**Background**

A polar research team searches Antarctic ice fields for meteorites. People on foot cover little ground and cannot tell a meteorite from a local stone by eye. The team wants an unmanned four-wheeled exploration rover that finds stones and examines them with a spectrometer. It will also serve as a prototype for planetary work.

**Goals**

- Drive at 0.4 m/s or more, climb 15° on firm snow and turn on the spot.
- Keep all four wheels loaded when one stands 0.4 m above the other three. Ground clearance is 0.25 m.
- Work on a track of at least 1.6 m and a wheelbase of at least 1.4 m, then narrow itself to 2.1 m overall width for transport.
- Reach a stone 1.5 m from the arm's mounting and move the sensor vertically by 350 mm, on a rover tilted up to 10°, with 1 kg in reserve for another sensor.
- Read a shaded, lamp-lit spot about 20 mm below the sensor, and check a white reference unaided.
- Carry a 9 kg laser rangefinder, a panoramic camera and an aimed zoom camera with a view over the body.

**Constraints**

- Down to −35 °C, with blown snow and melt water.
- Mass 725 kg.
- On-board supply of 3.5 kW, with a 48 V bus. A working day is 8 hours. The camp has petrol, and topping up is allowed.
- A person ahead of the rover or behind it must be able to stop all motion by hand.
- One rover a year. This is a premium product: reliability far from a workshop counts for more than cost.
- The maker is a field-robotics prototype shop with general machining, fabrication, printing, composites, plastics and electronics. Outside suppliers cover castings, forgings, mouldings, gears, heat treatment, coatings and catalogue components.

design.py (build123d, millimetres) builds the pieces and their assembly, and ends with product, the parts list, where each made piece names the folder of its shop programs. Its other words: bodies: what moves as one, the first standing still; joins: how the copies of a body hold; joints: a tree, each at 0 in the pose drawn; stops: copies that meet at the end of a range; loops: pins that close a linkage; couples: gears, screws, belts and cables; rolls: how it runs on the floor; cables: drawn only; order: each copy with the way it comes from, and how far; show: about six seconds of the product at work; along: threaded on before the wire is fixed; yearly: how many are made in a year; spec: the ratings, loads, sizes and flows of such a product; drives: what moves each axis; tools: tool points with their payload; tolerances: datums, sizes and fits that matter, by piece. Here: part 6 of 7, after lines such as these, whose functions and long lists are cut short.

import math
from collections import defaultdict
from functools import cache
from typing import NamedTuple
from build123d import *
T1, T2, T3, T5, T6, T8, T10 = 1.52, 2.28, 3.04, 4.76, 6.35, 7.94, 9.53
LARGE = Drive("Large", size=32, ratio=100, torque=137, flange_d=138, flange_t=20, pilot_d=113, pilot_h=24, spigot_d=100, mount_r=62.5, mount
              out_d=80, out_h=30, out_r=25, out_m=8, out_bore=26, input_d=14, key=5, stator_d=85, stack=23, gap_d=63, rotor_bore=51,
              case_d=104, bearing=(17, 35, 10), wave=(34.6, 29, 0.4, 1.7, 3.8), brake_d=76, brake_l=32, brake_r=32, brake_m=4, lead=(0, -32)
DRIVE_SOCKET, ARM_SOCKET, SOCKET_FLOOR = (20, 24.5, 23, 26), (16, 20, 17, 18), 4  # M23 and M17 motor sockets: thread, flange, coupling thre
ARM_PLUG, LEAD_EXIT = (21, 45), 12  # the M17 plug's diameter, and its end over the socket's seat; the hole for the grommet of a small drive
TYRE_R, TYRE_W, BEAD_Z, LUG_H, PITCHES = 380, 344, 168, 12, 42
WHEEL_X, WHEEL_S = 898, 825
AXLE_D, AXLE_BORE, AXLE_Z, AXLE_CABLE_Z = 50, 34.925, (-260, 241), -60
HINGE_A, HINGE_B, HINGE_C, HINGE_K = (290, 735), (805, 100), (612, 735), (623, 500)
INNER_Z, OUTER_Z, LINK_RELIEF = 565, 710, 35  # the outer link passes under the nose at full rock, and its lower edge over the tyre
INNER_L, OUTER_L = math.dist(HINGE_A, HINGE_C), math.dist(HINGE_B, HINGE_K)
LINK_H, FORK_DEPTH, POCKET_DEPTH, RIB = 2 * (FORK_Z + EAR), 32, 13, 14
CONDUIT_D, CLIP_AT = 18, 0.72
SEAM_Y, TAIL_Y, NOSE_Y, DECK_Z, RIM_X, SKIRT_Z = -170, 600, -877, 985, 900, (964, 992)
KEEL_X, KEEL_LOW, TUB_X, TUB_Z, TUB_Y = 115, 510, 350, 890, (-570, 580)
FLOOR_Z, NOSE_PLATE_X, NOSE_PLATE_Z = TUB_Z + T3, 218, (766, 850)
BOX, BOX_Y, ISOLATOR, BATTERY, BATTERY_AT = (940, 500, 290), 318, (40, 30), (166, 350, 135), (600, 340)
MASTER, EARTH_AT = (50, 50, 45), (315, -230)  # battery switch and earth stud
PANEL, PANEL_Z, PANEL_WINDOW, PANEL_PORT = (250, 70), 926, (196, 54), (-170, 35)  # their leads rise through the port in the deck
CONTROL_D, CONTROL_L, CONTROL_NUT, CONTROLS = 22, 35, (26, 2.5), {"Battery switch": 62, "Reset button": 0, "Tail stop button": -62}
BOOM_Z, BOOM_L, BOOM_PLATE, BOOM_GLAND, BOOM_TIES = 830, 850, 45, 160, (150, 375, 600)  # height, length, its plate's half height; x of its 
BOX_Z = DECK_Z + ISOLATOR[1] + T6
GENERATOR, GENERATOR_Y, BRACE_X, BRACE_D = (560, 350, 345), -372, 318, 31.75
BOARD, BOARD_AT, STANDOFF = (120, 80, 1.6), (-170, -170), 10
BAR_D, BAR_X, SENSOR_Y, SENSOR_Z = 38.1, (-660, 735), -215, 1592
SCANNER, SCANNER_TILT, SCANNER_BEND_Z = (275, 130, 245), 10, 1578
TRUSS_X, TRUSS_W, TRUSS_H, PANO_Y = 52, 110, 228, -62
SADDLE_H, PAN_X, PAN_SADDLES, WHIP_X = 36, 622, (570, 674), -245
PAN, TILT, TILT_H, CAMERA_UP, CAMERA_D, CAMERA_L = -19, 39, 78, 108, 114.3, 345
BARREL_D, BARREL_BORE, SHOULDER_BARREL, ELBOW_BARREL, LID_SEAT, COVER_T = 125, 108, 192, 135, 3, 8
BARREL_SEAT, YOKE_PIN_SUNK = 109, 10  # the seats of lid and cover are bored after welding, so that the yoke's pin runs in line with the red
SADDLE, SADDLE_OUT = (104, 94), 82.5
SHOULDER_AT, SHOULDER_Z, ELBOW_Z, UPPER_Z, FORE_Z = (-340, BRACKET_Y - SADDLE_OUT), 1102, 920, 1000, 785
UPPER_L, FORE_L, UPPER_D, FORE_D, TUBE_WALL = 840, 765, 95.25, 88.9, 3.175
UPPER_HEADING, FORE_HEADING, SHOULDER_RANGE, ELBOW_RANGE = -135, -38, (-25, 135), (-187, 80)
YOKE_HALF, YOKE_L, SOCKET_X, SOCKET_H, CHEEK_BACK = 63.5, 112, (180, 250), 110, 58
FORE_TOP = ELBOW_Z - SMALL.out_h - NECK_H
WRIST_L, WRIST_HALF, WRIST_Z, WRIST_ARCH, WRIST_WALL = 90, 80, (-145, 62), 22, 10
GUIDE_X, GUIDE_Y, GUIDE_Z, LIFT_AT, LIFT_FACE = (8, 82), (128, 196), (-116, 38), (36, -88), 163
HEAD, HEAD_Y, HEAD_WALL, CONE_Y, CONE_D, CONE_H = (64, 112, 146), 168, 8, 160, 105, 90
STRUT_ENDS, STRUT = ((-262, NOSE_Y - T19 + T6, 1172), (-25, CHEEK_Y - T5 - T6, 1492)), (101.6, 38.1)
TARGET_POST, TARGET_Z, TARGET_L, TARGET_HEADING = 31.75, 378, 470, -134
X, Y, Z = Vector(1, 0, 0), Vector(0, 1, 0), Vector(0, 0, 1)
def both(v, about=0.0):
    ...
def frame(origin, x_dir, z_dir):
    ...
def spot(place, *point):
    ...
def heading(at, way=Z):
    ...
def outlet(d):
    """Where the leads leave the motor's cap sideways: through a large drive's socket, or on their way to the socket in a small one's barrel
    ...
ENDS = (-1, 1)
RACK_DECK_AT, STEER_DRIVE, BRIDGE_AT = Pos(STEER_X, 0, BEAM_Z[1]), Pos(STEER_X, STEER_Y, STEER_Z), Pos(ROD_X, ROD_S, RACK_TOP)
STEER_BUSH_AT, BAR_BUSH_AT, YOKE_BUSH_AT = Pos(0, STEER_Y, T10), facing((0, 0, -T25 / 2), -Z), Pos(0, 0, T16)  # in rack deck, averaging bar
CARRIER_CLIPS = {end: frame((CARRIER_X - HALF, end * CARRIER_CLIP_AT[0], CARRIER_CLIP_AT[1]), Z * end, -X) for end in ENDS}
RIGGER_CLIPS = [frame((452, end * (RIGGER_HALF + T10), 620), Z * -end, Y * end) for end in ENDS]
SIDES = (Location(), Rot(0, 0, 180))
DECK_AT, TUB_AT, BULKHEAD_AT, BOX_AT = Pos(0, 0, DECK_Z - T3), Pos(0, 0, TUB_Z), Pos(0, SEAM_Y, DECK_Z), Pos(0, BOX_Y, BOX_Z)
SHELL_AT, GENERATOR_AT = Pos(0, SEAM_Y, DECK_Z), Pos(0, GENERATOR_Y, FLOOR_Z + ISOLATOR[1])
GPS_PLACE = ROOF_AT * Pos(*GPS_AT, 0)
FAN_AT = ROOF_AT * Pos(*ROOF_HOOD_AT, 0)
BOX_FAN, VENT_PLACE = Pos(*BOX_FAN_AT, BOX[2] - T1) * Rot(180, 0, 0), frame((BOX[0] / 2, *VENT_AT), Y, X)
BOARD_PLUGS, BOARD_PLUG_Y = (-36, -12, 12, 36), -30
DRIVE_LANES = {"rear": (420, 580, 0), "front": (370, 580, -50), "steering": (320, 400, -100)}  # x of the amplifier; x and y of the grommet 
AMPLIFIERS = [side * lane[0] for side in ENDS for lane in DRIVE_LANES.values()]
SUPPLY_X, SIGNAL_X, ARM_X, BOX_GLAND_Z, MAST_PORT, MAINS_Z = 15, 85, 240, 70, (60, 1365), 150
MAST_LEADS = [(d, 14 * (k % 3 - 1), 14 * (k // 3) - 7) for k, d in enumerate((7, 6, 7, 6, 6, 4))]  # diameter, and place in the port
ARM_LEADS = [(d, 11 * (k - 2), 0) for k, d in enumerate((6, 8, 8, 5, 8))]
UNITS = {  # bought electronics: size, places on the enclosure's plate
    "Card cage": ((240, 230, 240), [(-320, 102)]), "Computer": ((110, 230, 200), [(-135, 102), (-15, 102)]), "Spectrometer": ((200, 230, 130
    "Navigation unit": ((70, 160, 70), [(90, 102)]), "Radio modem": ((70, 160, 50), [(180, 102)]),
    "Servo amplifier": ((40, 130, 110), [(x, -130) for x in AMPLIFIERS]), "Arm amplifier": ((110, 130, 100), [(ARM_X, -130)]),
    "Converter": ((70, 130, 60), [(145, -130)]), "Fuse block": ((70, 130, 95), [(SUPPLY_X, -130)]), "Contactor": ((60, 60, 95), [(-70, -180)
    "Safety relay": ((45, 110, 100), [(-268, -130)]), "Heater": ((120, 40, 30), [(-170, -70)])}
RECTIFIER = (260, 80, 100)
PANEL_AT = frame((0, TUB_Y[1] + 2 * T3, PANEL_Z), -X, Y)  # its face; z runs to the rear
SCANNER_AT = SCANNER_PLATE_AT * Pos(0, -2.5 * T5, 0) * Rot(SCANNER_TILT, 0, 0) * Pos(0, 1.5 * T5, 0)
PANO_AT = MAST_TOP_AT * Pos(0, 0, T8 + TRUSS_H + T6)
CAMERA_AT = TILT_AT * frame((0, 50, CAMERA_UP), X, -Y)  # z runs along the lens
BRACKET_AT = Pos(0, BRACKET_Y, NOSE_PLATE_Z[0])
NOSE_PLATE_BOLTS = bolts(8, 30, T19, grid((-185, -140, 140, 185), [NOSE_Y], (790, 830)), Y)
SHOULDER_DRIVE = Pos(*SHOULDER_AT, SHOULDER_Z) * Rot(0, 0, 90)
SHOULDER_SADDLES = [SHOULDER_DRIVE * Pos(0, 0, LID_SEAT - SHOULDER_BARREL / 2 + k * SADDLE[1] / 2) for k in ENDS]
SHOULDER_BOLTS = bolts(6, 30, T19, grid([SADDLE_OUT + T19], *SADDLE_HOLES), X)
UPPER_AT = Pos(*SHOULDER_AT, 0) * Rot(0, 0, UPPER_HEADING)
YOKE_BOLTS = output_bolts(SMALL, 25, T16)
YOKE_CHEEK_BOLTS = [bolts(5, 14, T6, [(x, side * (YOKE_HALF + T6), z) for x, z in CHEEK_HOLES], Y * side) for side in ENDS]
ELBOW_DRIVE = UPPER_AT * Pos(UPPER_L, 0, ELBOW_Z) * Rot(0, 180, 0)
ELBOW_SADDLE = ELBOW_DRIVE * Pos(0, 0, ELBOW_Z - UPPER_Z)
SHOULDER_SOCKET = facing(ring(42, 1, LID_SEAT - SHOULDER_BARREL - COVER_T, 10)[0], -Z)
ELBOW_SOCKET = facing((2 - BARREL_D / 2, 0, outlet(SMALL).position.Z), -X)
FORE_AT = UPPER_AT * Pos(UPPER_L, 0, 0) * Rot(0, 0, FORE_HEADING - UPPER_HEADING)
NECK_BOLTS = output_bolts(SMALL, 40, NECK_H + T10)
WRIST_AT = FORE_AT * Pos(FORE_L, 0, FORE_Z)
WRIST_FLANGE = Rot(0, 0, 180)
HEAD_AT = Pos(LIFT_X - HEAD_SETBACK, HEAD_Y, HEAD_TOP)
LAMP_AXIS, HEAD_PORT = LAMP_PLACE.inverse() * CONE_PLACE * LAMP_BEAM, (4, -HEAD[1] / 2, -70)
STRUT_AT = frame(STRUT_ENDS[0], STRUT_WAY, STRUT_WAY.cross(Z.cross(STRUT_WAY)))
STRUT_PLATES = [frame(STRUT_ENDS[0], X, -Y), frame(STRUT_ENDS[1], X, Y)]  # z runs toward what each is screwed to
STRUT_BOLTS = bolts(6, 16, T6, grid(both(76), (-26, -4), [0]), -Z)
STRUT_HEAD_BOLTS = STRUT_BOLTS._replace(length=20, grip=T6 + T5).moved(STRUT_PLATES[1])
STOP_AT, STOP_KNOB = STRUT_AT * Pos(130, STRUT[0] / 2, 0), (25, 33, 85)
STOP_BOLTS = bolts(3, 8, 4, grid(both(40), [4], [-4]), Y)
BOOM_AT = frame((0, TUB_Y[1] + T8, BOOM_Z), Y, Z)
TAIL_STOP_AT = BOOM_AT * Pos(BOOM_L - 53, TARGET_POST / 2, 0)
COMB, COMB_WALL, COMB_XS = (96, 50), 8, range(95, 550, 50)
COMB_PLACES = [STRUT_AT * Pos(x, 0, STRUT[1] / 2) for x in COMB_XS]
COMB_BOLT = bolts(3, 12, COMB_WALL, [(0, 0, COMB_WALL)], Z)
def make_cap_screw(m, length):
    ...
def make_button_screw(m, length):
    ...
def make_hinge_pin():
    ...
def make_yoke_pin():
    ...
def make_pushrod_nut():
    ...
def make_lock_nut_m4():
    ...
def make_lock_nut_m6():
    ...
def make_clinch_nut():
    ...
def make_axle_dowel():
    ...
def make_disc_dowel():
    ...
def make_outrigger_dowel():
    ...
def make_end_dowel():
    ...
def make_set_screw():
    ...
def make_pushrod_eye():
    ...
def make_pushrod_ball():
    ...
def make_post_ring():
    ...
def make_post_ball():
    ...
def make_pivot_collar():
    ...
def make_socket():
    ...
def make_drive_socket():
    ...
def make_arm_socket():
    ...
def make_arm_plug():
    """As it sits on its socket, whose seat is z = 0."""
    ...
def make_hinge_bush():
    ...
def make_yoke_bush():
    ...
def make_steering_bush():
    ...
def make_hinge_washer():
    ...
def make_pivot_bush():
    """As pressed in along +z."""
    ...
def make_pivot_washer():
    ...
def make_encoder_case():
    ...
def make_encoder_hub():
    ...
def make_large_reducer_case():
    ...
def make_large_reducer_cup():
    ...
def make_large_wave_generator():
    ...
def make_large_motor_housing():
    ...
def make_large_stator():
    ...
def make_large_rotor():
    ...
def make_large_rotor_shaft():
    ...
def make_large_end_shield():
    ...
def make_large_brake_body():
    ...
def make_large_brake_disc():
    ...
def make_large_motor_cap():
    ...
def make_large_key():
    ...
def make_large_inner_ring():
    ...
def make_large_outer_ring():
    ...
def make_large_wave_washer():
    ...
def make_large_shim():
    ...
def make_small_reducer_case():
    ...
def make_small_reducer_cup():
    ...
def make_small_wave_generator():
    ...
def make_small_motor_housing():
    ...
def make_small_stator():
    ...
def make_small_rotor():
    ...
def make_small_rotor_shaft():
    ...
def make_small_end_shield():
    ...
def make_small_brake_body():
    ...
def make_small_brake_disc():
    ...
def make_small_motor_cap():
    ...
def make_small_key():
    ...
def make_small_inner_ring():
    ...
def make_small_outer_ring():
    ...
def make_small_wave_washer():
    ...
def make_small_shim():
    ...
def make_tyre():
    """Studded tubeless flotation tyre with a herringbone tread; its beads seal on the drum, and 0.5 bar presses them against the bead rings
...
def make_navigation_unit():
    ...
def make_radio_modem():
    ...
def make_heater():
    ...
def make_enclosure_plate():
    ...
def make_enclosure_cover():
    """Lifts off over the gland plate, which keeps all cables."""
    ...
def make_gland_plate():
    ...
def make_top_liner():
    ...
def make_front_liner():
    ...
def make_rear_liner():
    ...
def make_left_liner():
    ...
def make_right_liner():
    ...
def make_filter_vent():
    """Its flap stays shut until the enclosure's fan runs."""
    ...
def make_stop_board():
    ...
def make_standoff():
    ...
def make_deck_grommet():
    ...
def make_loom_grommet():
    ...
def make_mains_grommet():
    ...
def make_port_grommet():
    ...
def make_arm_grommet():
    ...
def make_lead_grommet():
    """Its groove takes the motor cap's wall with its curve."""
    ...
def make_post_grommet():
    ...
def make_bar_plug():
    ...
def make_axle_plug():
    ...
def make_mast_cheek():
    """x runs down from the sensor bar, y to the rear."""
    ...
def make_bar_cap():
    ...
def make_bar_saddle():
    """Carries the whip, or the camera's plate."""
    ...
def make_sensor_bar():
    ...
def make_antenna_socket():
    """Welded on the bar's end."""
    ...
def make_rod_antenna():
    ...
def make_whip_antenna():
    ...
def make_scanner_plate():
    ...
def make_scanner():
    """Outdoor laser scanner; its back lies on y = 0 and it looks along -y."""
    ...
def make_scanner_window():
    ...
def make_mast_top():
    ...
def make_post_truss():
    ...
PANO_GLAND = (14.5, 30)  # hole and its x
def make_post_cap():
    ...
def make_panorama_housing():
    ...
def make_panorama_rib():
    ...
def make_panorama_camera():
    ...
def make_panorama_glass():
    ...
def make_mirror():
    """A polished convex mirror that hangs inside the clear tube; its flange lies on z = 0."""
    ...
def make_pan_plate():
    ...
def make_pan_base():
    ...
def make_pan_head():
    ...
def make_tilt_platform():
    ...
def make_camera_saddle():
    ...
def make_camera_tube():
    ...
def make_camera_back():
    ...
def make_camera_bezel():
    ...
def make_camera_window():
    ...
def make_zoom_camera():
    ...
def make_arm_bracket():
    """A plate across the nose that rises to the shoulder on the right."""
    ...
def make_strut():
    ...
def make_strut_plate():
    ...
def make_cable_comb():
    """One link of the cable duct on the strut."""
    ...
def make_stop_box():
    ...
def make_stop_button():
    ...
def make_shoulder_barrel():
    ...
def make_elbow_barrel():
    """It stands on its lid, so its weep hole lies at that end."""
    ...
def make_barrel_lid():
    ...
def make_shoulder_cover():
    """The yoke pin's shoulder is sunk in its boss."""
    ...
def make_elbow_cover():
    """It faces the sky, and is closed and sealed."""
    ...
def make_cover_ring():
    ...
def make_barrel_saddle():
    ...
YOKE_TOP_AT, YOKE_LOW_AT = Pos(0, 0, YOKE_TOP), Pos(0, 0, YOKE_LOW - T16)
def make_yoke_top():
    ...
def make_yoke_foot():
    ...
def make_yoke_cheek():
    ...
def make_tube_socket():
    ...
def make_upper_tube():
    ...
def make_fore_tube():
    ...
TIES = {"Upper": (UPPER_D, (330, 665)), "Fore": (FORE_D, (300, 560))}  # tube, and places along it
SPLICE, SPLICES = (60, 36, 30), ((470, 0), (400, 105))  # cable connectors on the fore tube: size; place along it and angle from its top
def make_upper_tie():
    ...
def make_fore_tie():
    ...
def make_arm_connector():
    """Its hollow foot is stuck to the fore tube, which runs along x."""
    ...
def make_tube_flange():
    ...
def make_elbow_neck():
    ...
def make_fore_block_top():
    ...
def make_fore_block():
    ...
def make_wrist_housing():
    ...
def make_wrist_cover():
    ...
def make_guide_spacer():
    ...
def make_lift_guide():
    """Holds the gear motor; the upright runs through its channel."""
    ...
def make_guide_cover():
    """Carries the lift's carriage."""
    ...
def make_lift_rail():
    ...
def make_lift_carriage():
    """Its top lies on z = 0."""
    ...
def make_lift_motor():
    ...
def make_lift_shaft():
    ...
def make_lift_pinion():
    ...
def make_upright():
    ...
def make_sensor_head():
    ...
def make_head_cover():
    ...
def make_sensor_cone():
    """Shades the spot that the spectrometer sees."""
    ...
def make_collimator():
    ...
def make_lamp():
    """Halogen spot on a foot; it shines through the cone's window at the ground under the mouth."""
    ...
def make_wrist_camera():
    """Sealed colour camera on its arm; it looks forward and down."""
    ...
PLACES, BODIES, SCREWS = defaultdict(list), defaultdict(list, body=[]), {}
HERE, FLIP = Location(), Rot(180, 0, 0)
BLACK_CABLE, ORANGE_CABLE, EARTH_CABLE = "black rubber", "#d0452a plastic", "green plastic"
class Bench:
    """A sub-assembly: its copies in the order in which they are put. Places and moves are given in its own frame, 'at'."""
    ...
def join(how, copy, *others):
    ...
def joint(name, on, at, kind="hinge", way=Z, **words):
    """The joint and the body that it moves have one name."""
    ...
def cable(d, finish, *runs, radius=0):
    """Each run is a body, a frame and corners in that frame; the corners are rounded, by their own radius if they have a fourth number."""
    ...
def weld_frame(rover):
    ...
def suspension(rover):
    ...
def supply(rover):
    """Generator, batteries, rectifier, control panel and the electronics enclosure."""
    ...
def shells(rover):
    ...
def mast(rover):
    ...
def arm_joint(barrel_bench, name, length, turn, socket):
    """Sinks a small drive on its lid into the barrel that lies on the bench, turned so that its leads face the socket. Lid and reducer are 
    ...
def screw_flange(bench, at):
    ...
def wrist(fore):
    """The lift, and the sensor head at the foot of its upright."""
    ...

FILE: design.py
def arm(rover):
    mount = rover.aside("arm bracket")
    mount.put("Arm bracket", BRACKET_AT)
    shoulder = mount.aside("shoulder", SHOULDER_DRIVE)
    case = shoulder.put("Shoulder barrel")
    for place in SHOULDER_SADDLES:
        shoulder.put("Barrel saddle", SHOULDER_DRIVE.inverse() * place, X * 40, weld=case)
    arm_joint(shoulder, "shoulder", SHOULDER_BARREL, HERE, SHOULDER_SOCKET)
    mount.fit(shoulder, -Y * 30)
    mount.screw(SHOULDER_BOLTS, *SHOULDER_SADDLES)

    stay = rover.aside("strut")
    tube = stay.put("Strut", STRUT_AT)
    for place in STRUT_PLATES:
        stay.put("Strut plate", place, heading(place) * 20, weld=tube)
    stay.put_all("Cable comb", COMB_PLACES, heading(STRUT_AT) * 20)
    stay.screw(COMB_BOLT, *COMB_PLACES, then=[heading(STRUT_AT) * COMB[1]])
    stay.step([stay.copy("Stop box", STOP_AT), stay.copy("Stop button", STOP_AT * Pos(STOP_KNOB))], heading(STOP_AT, Y) * 30)
    stay.screw(STOP_BOLTS, STOP_AT)
    rover.fit(stay, -Y * 300)
    rover.bolt(STRUT_HEAD_BOLTS)
    rover.fit(mount, -Y * 200)
    rover.screw(NOSE_PLATE_BOLTS, then=[-Z * 90, -Y * 300])
    rover.screw(STRUT_BOLTS, STRUT_PLATES[0])

    rover.put("Yoke top", UPPER_AT * YOKE_TOP_AT, Z * 120, body="shoulder")
    rover.screw(YOKE_BOLTS, SHOULDER_DRIVE, body="shoulder")
    foot = rover.aside("yoke foot", UPPER_AT, "shoulder")
    plate = foot.put("Yoke foot", YOKE_LOW_AT)
    foot.put("Yoke bush", YOKE_LOW_AT * YOKE_BUSH_AT, Z * 30, press=plate)
    rover.fit(foot, -Z * 40)
    rover.put("Yoke pin", SHOULDER_DRIVE * Pos(0, 0, LID_SEAT - SHOULDER_BARREL - COVER_T + YOKE_PIN_SUNK) * FLIP, -Z * 70)
    upper = Bench("upper arm", HERE, "shoulder")
    level = UPPER_AT * Pos(0, 0, UPPER_Z)
    tube = upper.put("Upper tube", level)
    upper.put("Tube socket", level, heading(level, -X) * 90, weld=tube)
    flange = ELBOW_SADDLE * Pos(SADDLE_OUT, 0, 0)
    upper.put("Tube flange", flange, heading(level, X) * 20, weld=tube)
    elbow = upper.aside("elbow", ELBOW_DRIVE)
    case = elbow.put("Elbow barrel")
    elbow.put("Barrel saddle", ELBOW_DRIVE.inverse() * ELBOW_SADDLE, X * 40, weld=case)
    arm_joint(elbow, "elbow", ELBOW_BARREL, Rot(0, 0, 180), ELBOW_SOCKET)
    upper.fit(elbow, heading(level, X) * 30)
    screw_flange(upper, flange)
    for side, pattern in zip(ENDS, YOKE_CHEEK_BOLTS):
        rover.put("Yoke cheek", level * Pos(0, side * (YOKE_HALF + T6 / 2), 0), heading(level, Y) * side * 30, body="shoulder")
        if side < 0:
            rover.fit(upper, heading(level, X) * 100)
        rover.screw(pattern, UPPER_AT, body="shoulder")

    fore = Bench("forearm", HERE, "elbow")
    knuckle = fore.put("Fore block", FORE_AT * frame((0, 0, FORE_TOP - T10), -Z, X))
    fore.put("Fore block top", FORE_AT * Pos(0, 0, FORE_TOP), Z * 20, weld=knuckle)
    tube = fore.put("Fore tube", FORE_AT * Pos(0, 0, FORE_Z), heading(FORE_AT, X) * 20, weld=knuckle)
    fore.put("Tube flange", WRIST_AT * WRIST_FLANGE, heading(FORE_AT, X) * 20, weld=tube)
    for x, angle in SPLICES:
        place = FORE_AT * Pos(x, 0, FORE_Z) * Rot(angle, 0, 0)
        fore.put("Arm connector", place, heading(place) * 20, glue=tube)
    wrist(fore)
    rover.put("Elbow neck", ELBOW_DRIVE, -Z * 30, body="elbow")
    rover.fit(fore, -Z * 60)
    rover.screw(NECK_BOLTS, ELBOW_DRIVE, body="elbow")
    for place, body in ((SHOULDER_DRIVE * SHOULDER_SOCKET, "body"), (ELBOW_DRIVE * ELBOW_SOCKET, "shoulder")):
        rover.put("Arm plug", place, heading(place) * 40, body=body)
    joint("shoulder", "body", SHOULDER_DRIVE, range=list(SHOULDER_RANGE))
    joint("elbow", "shoulder", FORE_AT * Pos(0, 0, ELBOW_Z), range=list(ELBOW_RANGE))
    for (name, (_, xs)), at, body in zip(TIES.items(), (level, FORE_AT * Pos(0, 0, FORE_Z) * FLIP), ("shoulder", "elbow")):
        ties = [rover.copy(f"{name} tie", at * Pos(x, 0, 0), body) for x in xs]
        rover.steps.append({"put": ties, "in_place": "tied"})
        join("tie", f"{name} tube-1", *ties)
    rover.put("Target", TARGET_AT * TARGET_PLACE, Z * 20)
    rover.screw(TARGET_BOLTS, TARGET_AT * TARGET_PLACE)


ROVER = Bench("rover")
for stage in (weld_frame, suspension, supply, shells, mast, arm):
    stage(ROVER)


# ---------------------------------------------------------------- Harness

LOOP_R = 200  # of the slack loops over the arm's joints


def terminal(piece, k=0, x=0, up=0):
    """A point on, or above, the connector block of a unit in the enclosure."""
    (_, depth, height), places = UNITS[piece]
    return places[k][0] + x, places[k][1] - depth / 2 + 12, up or height


def jumper(d, start, end, level):
    cable(d, BLACK_CABLE, ("body", BOX_AT, start, (*start[:2], level), (*end[:2], level), end))


def drive_cables():
    gland_z, face = BOX_Z + BOX_GLAND_Z, BOX_Y - 195
    for side, name in ((1, "left"), (-1, "right")):
        for lane, (amplifier, x, y) in DRIVE_LANES.items():
            inside = [(side * amplifier, face, gland_z), (side * amplifier, y, gland_z), (side * x, y, gland_z)]
            if lane == "steering":
                clip = spot(RIGGER_CLIPS[side < 0], 0, CONDUIT_D / 2 + 8, CONDUIT_D / 2 + 2.25)
                plug = spot(STEER_DRIVE * outlet(LARGE), 0, 0, SOCKET_FLOOR)
                down = [(clip.X, clip.Y, clip.Z + 90), (clip.X, clip.Y, plug.Z), (plug.X + 80, plug.Y, plug.Z), plug]
                cable(CONDUIT_D, BLACK_CABLE, ("body", HERE, *inside, (side * x, y, TUB_Z)), (f"{name} bogie", SIDES[side < 0], *down))
                continue
            end, corner = (1 if lane == "rear" else -1), f"{name} {lane}"
            here = lambda x, s, z: (side * x, end * s, z)
            along = (Vector(*HINGE_K) - Vector(*HINGE_B)).normalized()
            clip = Vector(*HINGE_B, OUTER_Z + LINK_H / 2 + CONDUIT_D / 2 + 2.25) + along.cross(Z) * (CONDUIT_D / 2 + 8)
            on_link = [here(*(clip + along * s + Z * up)) for s, up in ((-55, 45), (130, 0), (CLIP_AT * OUTER_L + 75, 0))]
            eye = spot(CARRIER_CLIPS[1], 0, CONDUIT_D / 2 + 8, CONDUIT_D / 2 + 2.25)
            bow = ((730, 600, 815), (eye.X, eye.Y, 805))  # slack round the outer hinge, and over the carrier's sloping edge
            down = [here(*p) for p in (*bow, (eye.X, eye.Y, 480), (540, 690, TYRE_R), (540, WHEEL_S, TYRE_R), (WHEEL_X + AXLE_Z[0] - 5, WHEEL_S, TYRE_R))]
            cable(CONDUIT_D, ORANGE_CABLE, ("body", HERE, *inside, (side * x, y, 915)), (f"{corner} outer link", HERE, *on_link), (f"{corner} carrier", HERE, *down))


def panel_lead(piece, off, x, y, level):
    """From the back of a control along the tub, over the averaging bar, and up through the port in the deck."""
    start, depth = CONTROLS[piece] + off[0], T3 + MASTER[2] if piece == "Battery switch" else CONTROL_L
    x, y, low = PANEL_PORT[0] + x, PANEL_PORT[1] + y, PANEL_Z + 30 + off[1]
    return ("body", PANEL_AT, (start, off[1], -depth), (start, off[1], -130)), ("body", HERE, (x, 330, low), (x, y, low), (x, y, level))


def supply_cables():
    port, level = (-MAST_PORT[0], DECK_Z + MAINS_Z), DECK_Z + RECTIFIER[2]
    cable(10, BLACK_CABLE, ("body", HERE, (port[0], GENERATOR_Y + GENERATOR[1] / 2, port[1]), (port[0], -131, port[1]), (port[0], -131, level)))
    gland_z, face = BOX_Z + BOX_GLAND_Z, BOX_Y - 195
    for x in both(8, SUPPLY_X):  # 35 mm2, go and return
        cable(12, BLACK_CABLE, ("body", HERE, (x, -63, level - 20), (x, -20, level - 20), (x, 30, gland_z - 5), (x, face, gland_z - 5)))
    poles = [(side * BATTERY_AT[0], BATTERY_AT[1] - BATTERY[1] / 2 + 12) for side in ENDS]
    top, high = DECK_Z + BATTERY[2], DECK_Z + BATTERY[2] + 50
    for side, (x, y) in zip(ENDS, poles):
        cable(10, BLACK_CABLE, ("body", HERE, (x, y, top), (x, y, high), (x, -131, high), (side * 20, -131, high), (side * 20, -131, level)))
    over = high - 15
    for side, (x, y) in zip(ENDS, poles):  # the link between the batteries runs through their switch
        cable(10, BLACK_CABLE, *panel_lead("Battery switch", (-10 * side, 6), 7 * side, 7, over), ("body", HERE, (x + 30, PANEL_PORT[1] + 7, over), (x + 30, y, over), (x + 30, y, top)))
    cable(6, EARTH_CABLE, ("body", GENERATOR_AT, (235, 60, 105), (EARTH_AT[0], 60, 105)), ("body", HERE, (*EARTH_AT, FLOOR_Z + 60), (*EARTH_AT, FLOOR_Z + 9)))
    engine = [(port[0], -20, port[1] + 60), (port[0], -120, port[1] + 7), (port[0], GENERATOR_Y + GENERATOR[1] / 2, port[1] + 7)]  # the key's small contacts
    cable(5, BLACK_CABLE, *panel_lead("Battery switch", (0, -6), -8, -8, port[1] + 60), ("body", HERE, *engine))
    for piece, x, pole in (("Reset button", 0, -10), ("Tail stop button", 8, -5)):
        lane = SUPPLY_X + x - 4
        cable(5, BLACK_CABLE, *panel_lead(piece, (0, -4), x, -8, gland_z + 12), ("body", HERE, (lane, PANEL_PORT[1] - 8, gland_z + 12)),
              ("body", BOX_AT, (lane, -215, BOX_GLAND_Z + 12), (lane, -215, 190), terminal("Safety relay", x=pole, up=190), terminal("Safety relay", x=pole)))
    tail, crown = CONTROLS["Tail stop button"], TARGET_POST / 2 + 2.7  # the boom's button is in series with the panel's
    cable(5, BLACK_CABLE, ("body", PANEL_AT, (tail, 4, -CONTROL_L), (tail, 4, -90)), ("body", HERE, (BOOM_GLAND, 496, PANEL_Z), (BOOM_GLAND, 615, PANEL_Z), (BOOM_GLAND, 630, BOOM_Z + 26)),
          ("body", BOOM_AT, (110, 0, crown), (BOOM_L - 220, 0, crown)), ("body", TAIL_STOP_AT, (-97, 25, 45), (-62, 25, 45)))
    bar, first, second = terminal("Fuse block"), terminal("Contactor"), terminal("Contactor", 1)
    for start, end in ((terminal("Fuse block", x=12), first), (first, second), (second, bar)):
        jumper(12, start, end, 140)
    for k in range(len(AMPLIFIERS)):
        jumper(9, terminal("Fuse block", x=6 * k - 15), terminal("Servo amplifier", k, -6), 150 + 10 * k)
        jumper(4, terminal("Card cage", x=10 * k - 25), terminal("Servo amplifier", k, 6), 256)
    for d, piece, height in ((9, "Arm amplifier", 140), (9, "Converter", 130), (6, "Heater", 120)):
        jumper(d, bar, terminal(piece), height)
    jumper(4, terminal("Card cage", x=45), terminal("Arm amplifier", x=20), 256)
    for k, (piece, copy) in enumerate((("Card cage", 0), ("Computer", 0), ("Computer", 1), ("Spectrometer", 0), ("Navigation unit", 0), ("Radio modem", 0), ("Safety relay", 0))):
        jumper(6, terminal("Converter", x=5 * k - 15), terminal(piece, copy, 10), max(UNITS[piece][0][2] + 22, 150))
    for piece in ("Computer", "Navigation unit", "Radio modem", "Spectrometer"):
        jumper(4, terminal("Card cage", x=60), terminal(piece, x=-10), 264)
    jumper(4, terminal("Computer", x=20), terminal("Computer", 1, -20), 220)
    jumper(4, terminal("Safety relay", x=5), terminal("Contactor", 1, -12), 125)
    for x, piece in zip(BOARD_PLUGS, ("Safety relay", "Contactor", "Card cage", "Card cage")):
        jumper(4, (BOARD_AT[0] + x, BOARD_AT[1] + BOARD_PLUG_Y, STANDOFF + 14), terminal(piece, x=-12), max(UNITS[piece][0][2] + 16, 111))
    outside, low = -BOX[1] / 2 - 30, BOX_GLAND_Z - 14
    for x, fan in ((SIGNAL_X - 5, ("body", FAN_AT, (-100, 0, -25), (-60, 0, -25))), (SIGNAL_X + 5, ("body", BOX_AT * BOX_FAN, (100, 0, -25), (60, 0, -25)))):
        cable(4, BLACK_CABLE, ("body", BOX_AT, (110, -130, 35), (x, -130, 35), (x, -200, low), (x, outside, low), (x, outside, BOX[2] + 40)), fan)
    cable(4, BLACK_CABLE, ("body", BOX_AT, terminal("Navigation unit", x=-5), terminal("Navigation unit", x=-5, up=110), (SIGNAL_X, -180, low), (SIGNAL_X, outside, low), (SIGNAL_X, outside, BOX[2] + 30)),
          ("body", GPS_PLACE, (0, 0, -70), (0, 0, -12)))


def mast_cables():
    def riser(k, piece="Computer", copy=1):
        _, x, z = MAST_LEADS[k]
        inside, lane, low = terminal(piece, copy, x / 2), SIGNAL_X + 0.7 * x, BOX_GLAND_Z + 5 + 0.7 * z
        return (("body", BOX_AT, inside, (*inside[:2], 240), (lane, -90, 240), (lane, -170, low), (lane, -300, low)),
                ("body", HERE, (MAST_PORT[0] + x, -40, MAST_PORT[1] + z), (MAST_PORT[0] + x, -220, MAST_PORT[1] + z)))

    side = SCANNER[0] / 2 + 6
    cable(7, BLACK_CABLE, *riser(0), ("body", HERE, (48, -220, 1477), (190, -220, 1477), (215, -280, 1530)), ("body", SCANNER_AT, (side + 60, -SCANNER[1] / 2, 54), (side, -SCANNER[1] / 2, 54)))
    cable(6, BLACK_CABLE, *riser(1), ("body", HERE, (60, -220, 1470), (0, PANO_Y, 1560)), ("body", PANO_AT, (0, 0, -150), (PANO_GLAND[1], 0, -70), (PANO_GLAND[1], 0, 30), (20, 0, 55)))
    cable(7, BLACK_CABLE, *riser(2), ("body", HERE, (72, -220, 1470), (130, -140, 1530), (300, -240, 1500), (480, -240, 1490), (PAN_X, -150, 1540), (PAN_X, -125, 1655), (PAN_X, SENSOR_Y + 36, 1655)), radius=35)
    cable(6, BLACK_CABLE, *riser(3), ("body", HERE, (48, -220, 1510), (110, -150, 1600), (PAN_X - 60, -170, 1620), (PAN_X + 50, -80, 1680)),
          ("camera tilt", CAMERA_AT, (0, -50, -CAMERA_L / 2 - 65), (0, 44, -CAMERA_L / 2 - 65), (0, 44, -CAMERA_L / 2 - 17)), radius=30)
    foot = BAR_X[0] - 15
    cable(6, BLACK_CABLE, *riser(4, "Radio modem", 0), ("body", HERE, (60, -220, 1480), (-60, -140, 1490), (-240, -200, 1490), (-400, SENSOR_Y, 1452), (foot, SENSOR_Y, 1465), (foot, SENSOR_Y, SENSOR_Z + 10)), radius=40)
    cable(4, BLACK_CABLE, *riser(5, "Navigation unit", 0), ("body", HERE, (72, -220, 1500), (-60, -145, 1510), (WHIP_X, -150, 1530), (WHIP_X, -160, 1645), (WHIP_X, SENSOR_Y + 9, 1645)))

def arm_cables():
    """The fibre and the lamp's lead hang in loops between the wrist and the head's side, which the lift's stroke takes up."""

    def duct(k, source):
        """From the enclosure through the bulkhead, and down the duct on the strut."""
        off, y, z = ARM_LEADS[k][1], 14 * (k - 2), STRUT[1] / 2 + COMB[1] / 2 + 4
        x, low = ARM_X + 10 * (k % 3 - 1), BOX_GLAND_Z + 10 * (k // 3) - 5
        return (("body", BOX_AT, *source, (x, -195 - 15 * bool(source), low), (x, -310, low)),
                ("body", HERE, (off - MAST_PORT[0], -30, MAST_PORT[1]), (off - MAST_PORT[0], -240, MAST_PORT[1]), (off / 2 - 140, -345, MAST_PORT[1]), (off / 2 - 140, -345, 1500 + off / 2)),
                ("body", STRUT_AT, (COMB_XS[-1] + 75, y, z), (COMB_XS[0] - 25, y, z)))

    def upper_run(k):
        """The loop over the shoulder, and along the upper tube."""
        y, z = 10 * k - 20, UPPER_Z + UPPER_D / 2 + 6
        return (("body", HERE, (-300 + y, -940, 1240)), ("shoulder", UPPER_AT, (110, y, 1275 + y, LOOP_R), (190, y, 1215 + y, LOOP_R), (175, y, 1135, LOOP_R), (290, y, z, LOOP_R), (UPPER_L - 150, y, z)))

    def fore_run(k):
        y, z = 10 * k - 20, FORE_Z - FORE_D / 2 - 6
        return (("shoulder", UPPER_AT, (UPPER_L - 70, y - 20, 1105, LOOP_R), (UPPER_L + 100, y - 35, 1095, LOOP_R), (UPPER_L + 165 + y, y - 30, 920, LOOP_R)),
                ("elbow", FORE_AT, (-30, y - 135, z - 20, LOOP_R), (130, y - 30, z - 35, LOOP_R), (300, y, z, LOOP_R), (FORE_L - 200, y, z)))

    def branch(x):
        """The lift motor's lead also carries the cores of the wrist camera and the lamp, which part from it at the motor's end."""
        return (LIFT_AT[0] + x, LIFT_FACE - 130, LIFT_AT[1] - 9), (LIFT_AT[0] + x, 10, LIFT_AT[1] - 9), (LIFT_AT[0] + x + 20, -10, -112)

    port, hang, low = HEAD_PORT[2], -400, -240  # fibre and lamp lead hang in loops that follow the whole stroke of the lift
    plug = [(0, 0, ARM_PLUG[1] + 55), (0, 0, ARM_PLUG[1])]
    cable(8, BLACK_CABLE, *duct(4, ()), ("body", HERE, (-345, -865, 1235), (-425, -880, 1140), (-430, -930, 805)), ("body", SHOULDER_DRIVE * SHOULDER_SOCKET, *plug))
    cable(8, BLACK_CABLE, *duct(1, ()), *upper_run(1), ("shoulder", UPPER_AT, (UPPER_L - 70, 10, 1105), (UPPER_L + 160, 10, 1105)), ("shoulder", ELBOW_DRIVE * ELBOW_SOCKET, *plug), radius=35)
    cable(8, BLACK_CABLE, *duct(2, ()), *upper_run(2), *fore_run(2), ("elbow", WRIST_AT, (-60, 0, -185), (WRIST_L + 45, 0, -185), (WRIST_L + 45, 0, -102), (LIFT_AT[0], 0, LIFT_AT[1]), (LIFT_AT[0], LIFT_FACE - 130, LIFT_AT[1])), radius=30)
    cable(5, BLACK_CABLE, *duct(3, (terminal("Spectrometer"), terminal("Spectrometer", up=170), (ARM_X, -40, 170), (ARM_X - 10, -215, 170))), *upper_run(3), *fore_run(3), ("elbow", WRIST_AT, (-110, 0, -120), (-110, -20, hang)),
          ("lift", WRIST_AT * HEAD_AT, (-90, -230, low), (0, -200, port), (1, -80, port), (1, CONE_Y - HEAD_Y, port), (4, CONE_Y - HEAD_Y, 14 - HEAD[2])), radius=40)
    *stop, _ = duct(0, (terminal("Safety relay"), terminal("Safety relay", up=215), (ARM_X - 10, -215, 215)))
    cable(6, BLACK_CABLE, *stop, ("body", STOP_AT, (440, 25, 45), (62, 25, 45)))
    cable(5, BLACK_CABLE, ("elbow", WRIST_AT, *branch(9), (WRIST_L + 30, 0, -125), (WRIST_L + 30, 90, -175), (100, 130, -130), (GUIDE_X[1] + 30, 150, -128)))
    cable(5, BLACK_CABLE, ("elbow", WRIST_AT, *branch(-9), (WRIST_L + 25, 0, -112), (WRIST_L + 25, -20, hang)),
          ("lift", WRIST_AT * HEAD_AT, (70, -220, low), (8, -190, port), (7, -31, port), (4, -31, -170), (4, -140, -165), (4, -140, -215), (-40, -50, -195), (-60, 67, -171), (-19, 67, -171)), radius=20)


for harness in (drive_cables, supply_cables, mast_cables, arm_cables):
    harness()


def placed(piece, shape):
    return [place * shape for place in PLACES[piece]]


if __name__ == "__main__":
    assembly = Compound(children=[
        *placed("Hinge pin", make_hinge_pin()),  # Hinge pin
        *placed("Yoke pin", make_yoke_pin()),  # Yoke pin
        *placed("Pushrod nut", make_pushrod_nut()),  # Pushrod nut
        *placed("Lock nut M4", make_lock_nut_m4()),  # Lock nut M4
        *placed("Lock nut M6", make_lock_nut_m6()),  # Lock nut M6
        *placed("Clinch nut", make_clinch_nut()),  # Clinch nut
        *placed("Axle dowel", make_axle_dowel()),  # Axle dowel
        *placed("Disc dowel", make_disc_dowel()),  # Disc dowel
        *placed("Outrigger dowel", make_outrigger_dowel()),  # Outrigger dowel
        *placed("End dowel", make_end_dowel()),  # End dowel
        *placed("Set screw", make_set_screw()),  # Set screw
        *placed("Pushrod eye", make_pushrod_eye()),  # Pushrod eye
        *placed("Pushrod ball", make_pushrod_ball()),  # Pushrod ball
        *placed("Post ring", make_post_ring()),  # Post ring
        *placed("Post ball", make_post_ball()),  # Post ball
        *placed("Pivot collar", make_pivot_collar()),  # Pivot collar
        *placed("Socket", make_socket()),  # Socket
        *placed("Drive socket", make_drive_socket()),  # Drive socket
        *placed("Arm socket", make_arm_socket()),  # Arm socket
        *placed("Arm plug", make_arm_plug()),  # Arm plug
        *placed("Hinge bush", make_hinge_bush()),  # Hinge bush
        *placed("Yoke bush", make_yoke_bush()),  # Yoke bush
        *placed("Pivot bush", make_pivot_bush()),  # Pivot bush
        *placed("Steering bush", make_steering_bush()),  # Steering bush
        *placed("Hinge washer", make_hinge_washer()),  # Hinge washer
        *placed("Pivot washer", make_pivot_washer()),  # Pivot washer
        *placed("Encoder case", make_encoder_case()),  # Encoder case
        *placed("Encoder hub", make_encoder_hub()),  # Encoder hub
        *placed("Large reducer case", make_large_reducer_case()),  # Large reducer case
        *placed("Large reducer cup", make_large_reducer_cup()),  # Large reducer cup
        *placed("Large wave generator", make_large_wave_generator()),  # Large wave generator
        *placed("Large motor housing", make_large_motor_housing()),  # Large motor housing
        *placed("Large stator", make_large_stator()),  # Large stator
        *placed("Large rotor", make_large_rotor()),  # Large rotor
        *placed("Large rotor shaft", make_large_rotor_shaft()),  # Large rotor shaft
        *placed("Large end shield", make_large_end_shield()),  # Large end shield
        *placed("Large brake body", make_large_brake_body()),  # Large brake body
        *placed("Large brake disc", make_large_brake_disc()),  # Large brake disc
        *placed("Large motor cap", make_large_motor_cap()),  # Large motor cap
        *placed("Large key", make_large_key()),  # Large key
        *placed("Large inner ring", make_large_inner_ring()),  # Large inner ring
        *placed("Large outer ring", make_large_outer_ring()),  # Large outer ring
        *placed("Large wave washer", make_large_wave_washer()),  # Large wave washer
        *placed("Large shim", make_large_shim()),  # Large shim
        *placed("Small reducer case", make_small_reducer_case()),  # Small reducer case
        *placed("Small reducer cup", make_small_reducer_cup()),  # Small reducer cup
        *placed("Small wave generator", make_small_wave_generator()),  # Small wave generator
        *placed("Small motor housing", make_small_motor_housing()),  # Small motor housing
        *placed("Small stator", make_small_stator()),  # Small stator
        *placed("Small rotor", make_small_rotor()),  # Small rotor
        *placed("Small rotor shaft", make_small_rotor_shaft()),  # Small rotor shaft
        *placed("Small end shield", make_small_end_shield()),  # Small end shield
        *placed("Small brake body", make_small_brake_body()),  # Small brake body
        *placed("Small brake disc", make_small_brake_disc()),  # Small brake disc
        *placed("Small motor cap", make_small_motor_cap()),  # Small motor cap
        *placed("Small key", make_small_key()),  # Small key
        *placed("Small inner ring", make_small_inner_ring()),  # Small inner ring
        *placed("Small outer ring", make_small_outer_ring()),  # Small outer ring
        *placed("Small wave washer", make_small_wave_washer()),  # Small wave washer
        *placed("Small shim", make_small_shim()),  # Small shim
        *placed("Tyre", make_tyre()),  # Tyre
        *placed("Drum", make_drum()),  # Drum
        *placed("Air block", make_air_block()),  # Air block
        *placed("Tyre valve", make_tyre_valve()),  # Tyre valve
        *placed("Inner bead ring", make_inner_bead_ring()),  # Inner bead ring
        *placed("Inner disc", make_inner_disc()),  # Inner disc
        *placed("Drum flange", make_drum_flange()),  # Drum flange
        *placed("Outer bead ring", make_outer_bead_ring()),  # Outer bead ring
        *placed("Bead spacer", make_bead_spacer()),  # Bead spacer
        *placed("Outer disc", make_outer_disc()),  # Outer disc
        *placed("Inner hub", make_inner_hub()),  # Inner hub
        *placed("Outer hub", make_outer_hub()),  # Outer hub
        *placed("Wheel gear", make_wheel_gear()),  # Wheel gear
        *placed("Wheel pinion", make_wheel_pinion()),  # Wheel pinion
        *placed("Hub dome", make_hub_dome()),  # Hub dome
        *placed("Dome clamp", make_dome_clamp()),  # Dome clamp
        *placed("Hub plate", make_hub_plate()),  # Hub plate
        *placed("Hub fitting", make_hub_fitting()),  # Hub fitting
        *placed("Axle", make_axle()),  # Axle
        *placed("Axle sleeve", make_axle_sleeve()),  # Axle sleeve
        *placed("Bearing washer", make_bearing_washer()),  # Bearing washer
        *placed("Disc spring", make_disc_spring()),  # Disc spring
        *placed("Axle stub", make_axle_stub()),  # Axle stub
        *placed("Stub pin", make_stub_pin()),  # Stub pin
        *placed("Tab washer", make_tab_washer()),  # Tab washer
        *placed("Wheel nut", make_wheel_nut()),  # Wheel nut
        *placed("Axle socket", make_axle_socket()),  # Axle socket
        *placed("Taper cone", make_taper_cone()),  # Taper cone
        *placed("Taper cup", make_taper_cup()),  # Taper cup
        *placed("Axle seal", make_axle_seal()),  # Axle seal
        *placed("Reducer bracket", make_reducer_bracket()),  # Reducer bracket
        *placed("Motor bracket", make_motor_bracket()),  # Motor bracket
        *placed("Bracket cap", make_bracket_cap()),  # Bracket cap
        *placed("Hinge block", make_hinge_block()),  # Hinge block
        *placed("Centre block", make_centre_block()),  # Centre block
        *placed("Inner link", make_inner_link()),  # Inner link
        *placed("Outer link", make_outer_link()),  # Outer link
        *placed("Conduit clip", make_conduit_clip()),  # Conduit clip
        *placed("Carrier", make_carrier()),  # Carrier
        *placed("Mirrored carrier", make_mirrored_carrier()),  # Mirrored carrier
        *placed("Carrier cap", make_carrier_cap()),  # Carrier cap
        *placed("Pushrod lug", make_pushrod_lug()),  # Pushrod lug
        *placed("Pushrod", make_pushrod()),  # Pushrod
        *placed("Rod spacer", make_rod_spacer()),  # Rod spacer
        *placed("Beam", make_beam()),  # Beam
        *placed("Root block", make_root_block()),  # Root block
        *placed("Bogie post", make_bogie_post()),  # Bogie post
        *placed("End block", make_end_block()),  # End block
        *placed("Outrigger side", make_outrigger_side()),  # Outrigger side
        *placed("Steering plate", make_steering_plate()),  # Steering plate
        *placed("Steering shaft", make_steering_shaft()),  # Steering shaft
        *placed("Steering pinion", make_steering_pinion()),  # Steering pinion
        *placed("Pinion washer", make_pinion_washer()),  # Pinion washer
        *placed("Rack cover", make_rack_cover()),  # Rack cover
        *placed("Cover post", make_cover_post()),  # Cover post
        *placed("Rack deck", make_rack_deck()),  # Rack deck
        *placed("Rail", make_rail()),  # Rail
        *placed("Rail strip", make_rail_strip()),  # Rail strip
        *placed("Carriage", make_carriage()),  # Carriage
        *placed("Rack", make_rack()),  # Rack
        *placed("Rod bridge", make_rod_bridge()),  # Rod bridge
        *placed("Keel plate", make_keel_plate()),  # Keel plate
        *placed("Keel belly", make_keel_belly()),  # Keel belly
        *placed("Tub", make_tub()),  # Tub
        *placed("Tub end", make_tub_end()),  # Tub end
        *placed("Rear tub end", make_rear_tub_end()),  # Rear tub end
        *placed("Air duct", make_air_duct()),  # Air duct
        *placed("Drain pipe", make_drain_pipe()),  # Drain pipe
        *placed("Rear deck", make_rear_deck()),  # Rear deck
        *placed("Tail rib", make_tail_rib()),  # Tail rib
        *placed("Deck beam", make_deck_beam()),  # Deck beam
        *placed("Left rim rail", make_left_rim_rail()),  # Left rim rail
        *placed("Right rim rail", make_right_rim_rail()),  # Right rim rail
        *placed("Tie ring", make_tie_ring()),  # Tie ring
        *placed("Bulkhead", make_bulkhead()),  # Bulkhead
        *placed("Nose deck", make_nose_deck()),  # Nose deck
        *placed("Nose plate", make_nose_plate()),  # Nose plate
        *placed("Nose gusset", make_nose_gusset()),  # Nose gusset
        *placed("Mast brace", make_mast_brace()),  # Mast brace
        *placed("Target post", make_target_post()),  # Target post
        *placed("Target arm", make_target_arm()),  # Target arm
        *placed("Boom plate", make_boom_plate()),  # Boom plate
        *placed("Tail boom", make_tail_boom()),  # Tail boom
        *placed("Boom tie", make_boom_tie()),  # Boom tie
        *placed("Target", make_target()),  # Target
        *placed("Cross axle", make_cross_axle()),  # Cross axle
        *placed("Axle boss", make_axle_boss()),  # Axle boss
        *placed("Averaging boss", make_averaging_boss()),  # Averaging boss
        *placed("Boss plate", make_boss_plate()),  # Boss plate
        *placed("Averaging bar", make_averaging_bar()),  # Averaging bar
        *placed("Averaging dowel", make_averaging_dowel()),  # Averaging dowel
        *placed("Stop block", make_stop_block()),  # Stop block
        *placed("Buffer", make_buffer()),  # Buffer
        *placed("Nose shell", make_nose_shell()),  # Nose shell
        *placed("Strip spacer", make_strip_spacer()),  # Strip spacer
        *placed("Side spacer", make_side_spacer()),  # Side spacer
        *placed("Side strip", make_side_strip()),  # Side strip
        *placed("Front strip", make_front_strip()),  # Front strip
        *placed("Hatch frame", make_hatch_frame()),  # Hatch frame
        *placed("Hatch", make_hatch()),  # Hatch
        *placed("Hatch handle", make_hatch_handle()),  # Hatch handle
        *placed("Shell handle", make_shell_handle()),  # Shell handle
        *placed("Lower batten", make_lower_batten()),  # Lower batten
        *placed("Upper batten", make_upper_batten()),  # Upper batten
        *placed("Rivet", make_rivet()),  # Rivet
        *placed("GPS antenna", make_gps_antenna()),  # GPS antenna
        *placed("Rear shell", make_rear_shell()),  # Rear shell
        *placed("Tail panel", make_tail_panel()),  # Tail panel
        *placed("Roof hood", make_roof_hood()),  # Roof hood
        *placed("Side hood", make_side_hood()),  # Side hood
        *placed("Side frame", make_side_frame()),  # Side frame
        *placed("Fan ring", make_fan_ring()),  # Fan ring
        *placed("Fan", make_fan()),  # Fan
        *placed("Isolator", make_isolator()),  # Isolator
        *placed("Generator", make_generator()),  # Generator
        *placed("Exhaust pipe", make_exhaust_pipe()),  # Exhaust pipe
        *placed("Battery", make_battery()),  # Battery
        *placed("Rectifier", make_rectifier()),  # Rectifier
        *placed("Battery switch", make_battery_switch()),  # Battery switch
        *placed("Control panel", make_control_panel()),  # Control panel
        *placed("Reset button", make_reset_button()),  # Reset button
        *placed("Tail stop button", make_tail_stop_button()),  # Tail stop button
        *placed("Panel nut", make_panel_nut()),  # Panel nut
        *placed("Card cage", make_card_cage()),  # Card cage
        *placed("Computer", make_computer()),  # Computer
        *placed("Servo amplifier", make_servo_amplifier()),  # Servo amplifier
        *placed("Arm amplifier", make_arm_amplifier()),  # Arm amplifier
        *placed("Spectrometer", make_spectrometer()),  # Spectrometer
        *placed("Converter", make_converter()),  # Converter
        *placed("Contactor", make_contactor()),  # Contactor
        *placed("Fuse block", make_fuse_block()),  # Fuse block
        *placed("Safety relay", make_safety_relay()),  # Safety relay
        *placed("Navigation unit", make_navigation_unit()),  # Navigation unit
        *placed("Radio modem", make_radio_modem()),  # Radio modem
        *placed("Heater", make_heater()),  # Heater
        *placed("Enclosure plate", make_enclosure_plate()),  # Enclosure plate
        *placed("Enclosure cover", make_enclosure_cover()),  # Enclosure cover
        *placed("Gland plate", make_gland_plate()),  # Gland plate
        *placed("Top liner", make_top_liner()),  # Top liner
        *placed("Front liner", make_front_liner()),  # Front liner
        *placed("Rear liner", make_rear_liner()),  # Rear liner
        *placed("Left liner", make_left_liner()),  # Left liner
        *placed("Right liner", make_right_liner()),  # Right liner
        *placed("Filter vent", make_filter_vent()),  # Filter vent
        *placed("Stop board", make_stop_board()),  # Stop board
        *placed("Standoff", make_standoff()),  # Standoff
        *placed("Deck grommet", make_deck_grommet()),  # Deck grommet
        *placed("Loom grommet", make_loom_grommet()),  # Loom grommet
        *placed("Mains grommet", make_mains_grommet()),  # Mains grommet
        *placed("Port grommet", make_port_grommet()),  # Port grommet
        *placed("Arm grommet", make_arm_grommet()),  # Arm grommet
        *placed("Lead grommet", make_lead_grommet()),  # Lead grommet
        *placed("Post grommet", make_post_grommet()),  # Post grommet
        *placed("Bar plug", make_bar_plug()),  # Bar plug
        *placed("Axle plug", make_axle_plug()),  # Axle plug
        *placed("Mast cheek", make_mast_cheek()),  # Mast cheek
        *placed("Bar cap", make_bar_cap()),  # Bar cap
        *placed("Bar saddle", make_bar_saddle()),  # Bar saddle
        *placed("Sensor bar", make_sensor_bar()),  # Sensor bar
        *placed("Antenna socket", make_antenna_socket()),  # Antenna socket
        *placed("Rod antenna", make_rod_antenna()),  # Rod antenna
        *placed("Whip antenna", make_whip_antenna()),  # Whip antenna
        *placed("Scanner plate", make_scanner_plate()),  # Scanner plate
        *placed("Scanner", make_scanner()),  # Scanner
        *placed("Scanner window", make_scanner_window()),  # Scanner window
        *placed("Mast top", make_mast_top()),  # Mast top
        *placed("Post truss", make_post_truss()),  # Post truss
        *placed("Post cap", make_post_cap()),  # Post cap
        *placed("Panorama housing", make_panorama_housing()),  # Panorama housing
        *placed("Panorama rib", make_panorama_rib()),  # Panorama rib
        *placed("Panorama camera", make_panorama_camera()),  # Panorama camera
        *placed("Panorama glass", make_panorama_glass()),  # Panorama glass
        *placed("Mirror", make_mirror()),  # Mirror
        *placed("Pan plate", make_pan_plate()),  # Pan plate
        *placed("Pan base", make_pan_base()),  # Pan base
        *placed("Pan head", make_pan_head()),  # Pan head
        *placed("Tilt platform", make_tilt_platform()),  # Tilt platform
        *placed("Camera saddle", make_camera_saddle()),  # Camera saddle
        *placed("Camera tube", make_camera_tube()),  # Camera tube
        *placed("Camera back", make_camera_back()),  # Camera back
        *placed("Camera bezel", make_camera_bezel()),  # Camera bezel
        *placed("Camera window", make_camera_window()),  # Camera window
        *placed("Zoom camera", make_zoom_camera()),  # Zoom camera
        *placed("Arm bracket", make_arm_bracket()),  # Arm bracket
        *placed("Strut", make_strut()),  # Strut
        *placed("Strut plate", make_strut_plate()),  # Strut plate
        *placed("Cable comb", make_cable_comb()),  # Cable comb
        *placed("Stop box", make_stop_box()),  # Stop box
        *placed("Stop button", make_stop_button()),  # Stop button
        *placed("Shoulder barrel", make_shoulder_barrel()),  # Shoulder barrel
        *placed("Elbow barrel", make_elbow_barrel()),  # Elbow barrel
        *placed("Barrel lid", make_barrel_lid()),  # Barrel lid
        *placed("Shoulder cover", make_shoulder_cover()),  # Shoulder cover
        *placed("Elbow cover", make_elbow_cover()),  # Elbow cover
        *placed("Cover ring", make_cover_ring()),  # Cover ring
        *placed("Barrel saddle", make_barrel_saddle()),  # Barrel saddle
        *placed("Yoke top", make_yoke_top()),  # Yoke top
        *placed("Yoke foot", make_yoke_foot()),  # Yoke foot
        *placed("Yoke cheek", make_yoke_cheek()),  # Yoke cheek
        *placed("Tube socket", make_tube_socket()),  # Tube socket
        *placed("Upper tube", make_upper_tube()),  # Upper tube
        *placed("Fore tube", make_fore_tube()),  # Fore tube
        *placed("Upper tie", make_upper_tie()),  # Upper tie
        *placed("Fore tie", make_fore_tie()),  # Fore tie
        *placed("Arm connector", make_arm_connector()),  # Arm connector
        *placed("Tube flange", make_tube_flange()),  # Tube flange
        *placed("Elbow neck", make_elbow_neck()),  # Elbow neck
        *placed("Fore block top", make_fore_block_top()),  # Fore block top
        *placed("Fore block", make_fore_block()),  # Fore block
        *placed("Wrist housing", make_wrist_housing()),  # Wrist housing
        *placed("Wrist cover", make_wrist_cover()),  # Wrist cover
        *placed("Guide spacer", make_guide_spacer()),  # Guide spacer
        *placed("Lift guide", make_lift_guide()),  # Lift guide
        *placed("Guide cover", make_guide_cover()),  # Guide cover
        *placed("Lift rail", make_lift_rail()),  # Lift rail
        *placed("Lift carriage", make_lift_carriage()),  # Lift carriage
        *placed("Lift motor", make_lift_motor()),  # Lift motor
        *placed("Lift shaft", make_lift_shaft()),  # Lift shaft
        *placed("Lift pinion", make_lift_pinion()),  # Lift pinion
        *placed("Upright", make_upright()),  # Upright
        *placed("Sensor head", make_sensor_head()),  # Sensor head
        *placed("Head cover", make_head_cover()),  # Head cover
        *placed("Sensor cone", make_sensor_cone()),  # Sensor cone
        *placed("Collimator", make_collimator()),  # Collimator
        *placed("Lamp", make_lamp()),  # Lamp
        *placed("Wrist camera", make_wrist_camera()),  # Wrist camera
        *placed("Button screw M3x6", make_button_screw(3, 6)),  # Button screw M3x6
        *placed("Button screw M3x10", make_button_screw(3, 10)),  # Button screw M3x10
        *placed("Button screw M4x10", make_button_screw(4, 10)),  # Button screw M4x10
        *placed("Button screw M4x12", make_button_screw(4, 12)),  # Button screw M4x12
        *placed("Button screw M4x16", make_button_screw(4, 16)),  # Button screw M4x16
        *placed("Button screw M4x25", make_button_screw(4, 25)),  # Button screw M4x25
        *placed("Button screw M4x30", make_button_screw(4, 30)),  # Button screw M4x30
        *placed("Button screw M5x8", make_button_screw(5, 8)),  # Button screw M5x8
        *placed("Button screw M5x10", make_button_screw(5, 10)),  # Button screw M5x10
        *placed("Button screw M6x12", make_button_screw(6, 12)),  # Button screw M6x12
        *placed("Button screw M6x16", make_button_screw(6, 16)),  # Button screw M6x16
        *placed("Button screw M8x20", make_button_screw(8, 20)),  # Button screw M8x20
        *placed("Button screw M10x25", make_button_screw(10, 25)),  # Button screw M10x25
        *placed("Button screw M12x35", make_button_screw(12, 35)),  # Button screw M12x35
        *placed("Cap screw M3x6", make_cap_screw(3, 6)),  # Cap screw M3x6
        *placed("Cap screw M3x8", make_cap_screw(3, 8)),  # Cap screw M3x8
        *placed("Cap screw M3x12", make_cap_screw(3, 12)),  # Cap screw M3x12
        *placed("Cap screw M3x20", make_cap_screw(3, 20)),  # Cap screw M3x20
        *placed("Cap screw M3x35", make_cap_screw(3, 35)),  # Cap screw M3x35
        *placed("Cap screw M4x8", make_cap_screw(4, 8)),  # Cap screw M4x8
        *placed("Cap screw M4x12", make_cap_screw(4, 12)),  # Cap screw M4x12

        *placed("Cap screw M4x14", make_cap_screw(4, 14)),  # Cap screw M4x14
        *placed("Cap screw M4x16", make_cap_screw(4, 16)),  # Cap screw M4x16
        *placed("Cap screw M4x25", make_cap_screw(4, 25)),  # Cap screw M4x25
        *placed("Cap screw M4x45", make_cap_screw(4, 45)),  # Cap screw M4x45
        *placed("Cap screw M5x10", make_cap_screw(5, 10)),  # Cap screw M5x10
        *placed("Cap screw M5x12", make_cap_screw(5, 12)),  # Cap screw M5x12
        *placed("Cap screw M5x14", make_cap_screw(5, 14)),  # Cap screw M5x14
        *placed("Cap screw M5x16", make_cap_screw(5, 16)),  # Cap screw M5x16
        *placed("Cap screw M5x20", make_cap_screw(5, 20)),  # Cap screw M5x20
        *placed("Cap screw M5x40", make_cap_screw(5, 40)),  # Cap screw M5x40
        *placed("Cap screw M6x12", make_cap_screw(6, 12)),  # Cap screw M6x12
        *placed("Cap screw M6x16", make_cap_screw(6, 16)),  # Cap screw M6x16
        *placed("Cap screw M6x20", make_cap_screw(6, 20)),  # Cap screw M6x20
        *placed("Cap screw M6x25", make_cap_screw(6, 25)),  # Cap screw M6x25
        *placed("Cap screw M6x30", make_cap_screw(6, 30)),  # Cap screw M6x30
        *placed("Cap screw M6x45", make_cap_screw(6, 45)),  # Cap screw M6x45
        *placed("Cap screw M6x75", make_cap_screw(6, 75)),  # Cap screw M6x75
        *placed("Cap screw M6x85", make_cap_screw(6, 85)),  # Cap screw M6x85
        *placed("Cap screw M8x10", make_cap_screw(8, 10)),  # Cap screw M8x10
        *placed("Cap screw M8x14", make_cap_screw(8, 14)),  # Cap screw M8x14
        *placed("Cap screw M8x16", make_cap_screw(8, 16)),  # Cap screw M8x16
        *placed("Cap screw M8x20", make_cap_screw(8, 20)),  # Cap screw M8x20
        *placed("Cap screw M8x25", make_cap_screw(8, 25)),  # Cap screw M8x25
        *placed("Cap screw M8x30", make_cap_screw(8, 30)),  # Cap screw M8x30
        *placed("Cap screw M8x35", make_cap_screw(8, 35)),  # Cap screw M8x35
        *placed("Cap screw M8x40", make_cap_screw(8, 40)),  # Cap screw M8x40
        *placed("Cap screw M8x60", make_cap_screw(8, 60)),  # Cap screw M8x60
        *placed("Cap screw M10x16", make_cap_screw(10, 16)),  # Cap screw M10x16
        *placed("Cap screw M10x45", make_cap_screw(10, 45)),  # Cap screw M10x45
        *placed("Cap screw M10x70", make_cap_screw(10, 70)),  # Cap screw M10x70
        *placed("Cap screw M12x35", make_cap_screw(12, 35)),  # Cap screw M12x35
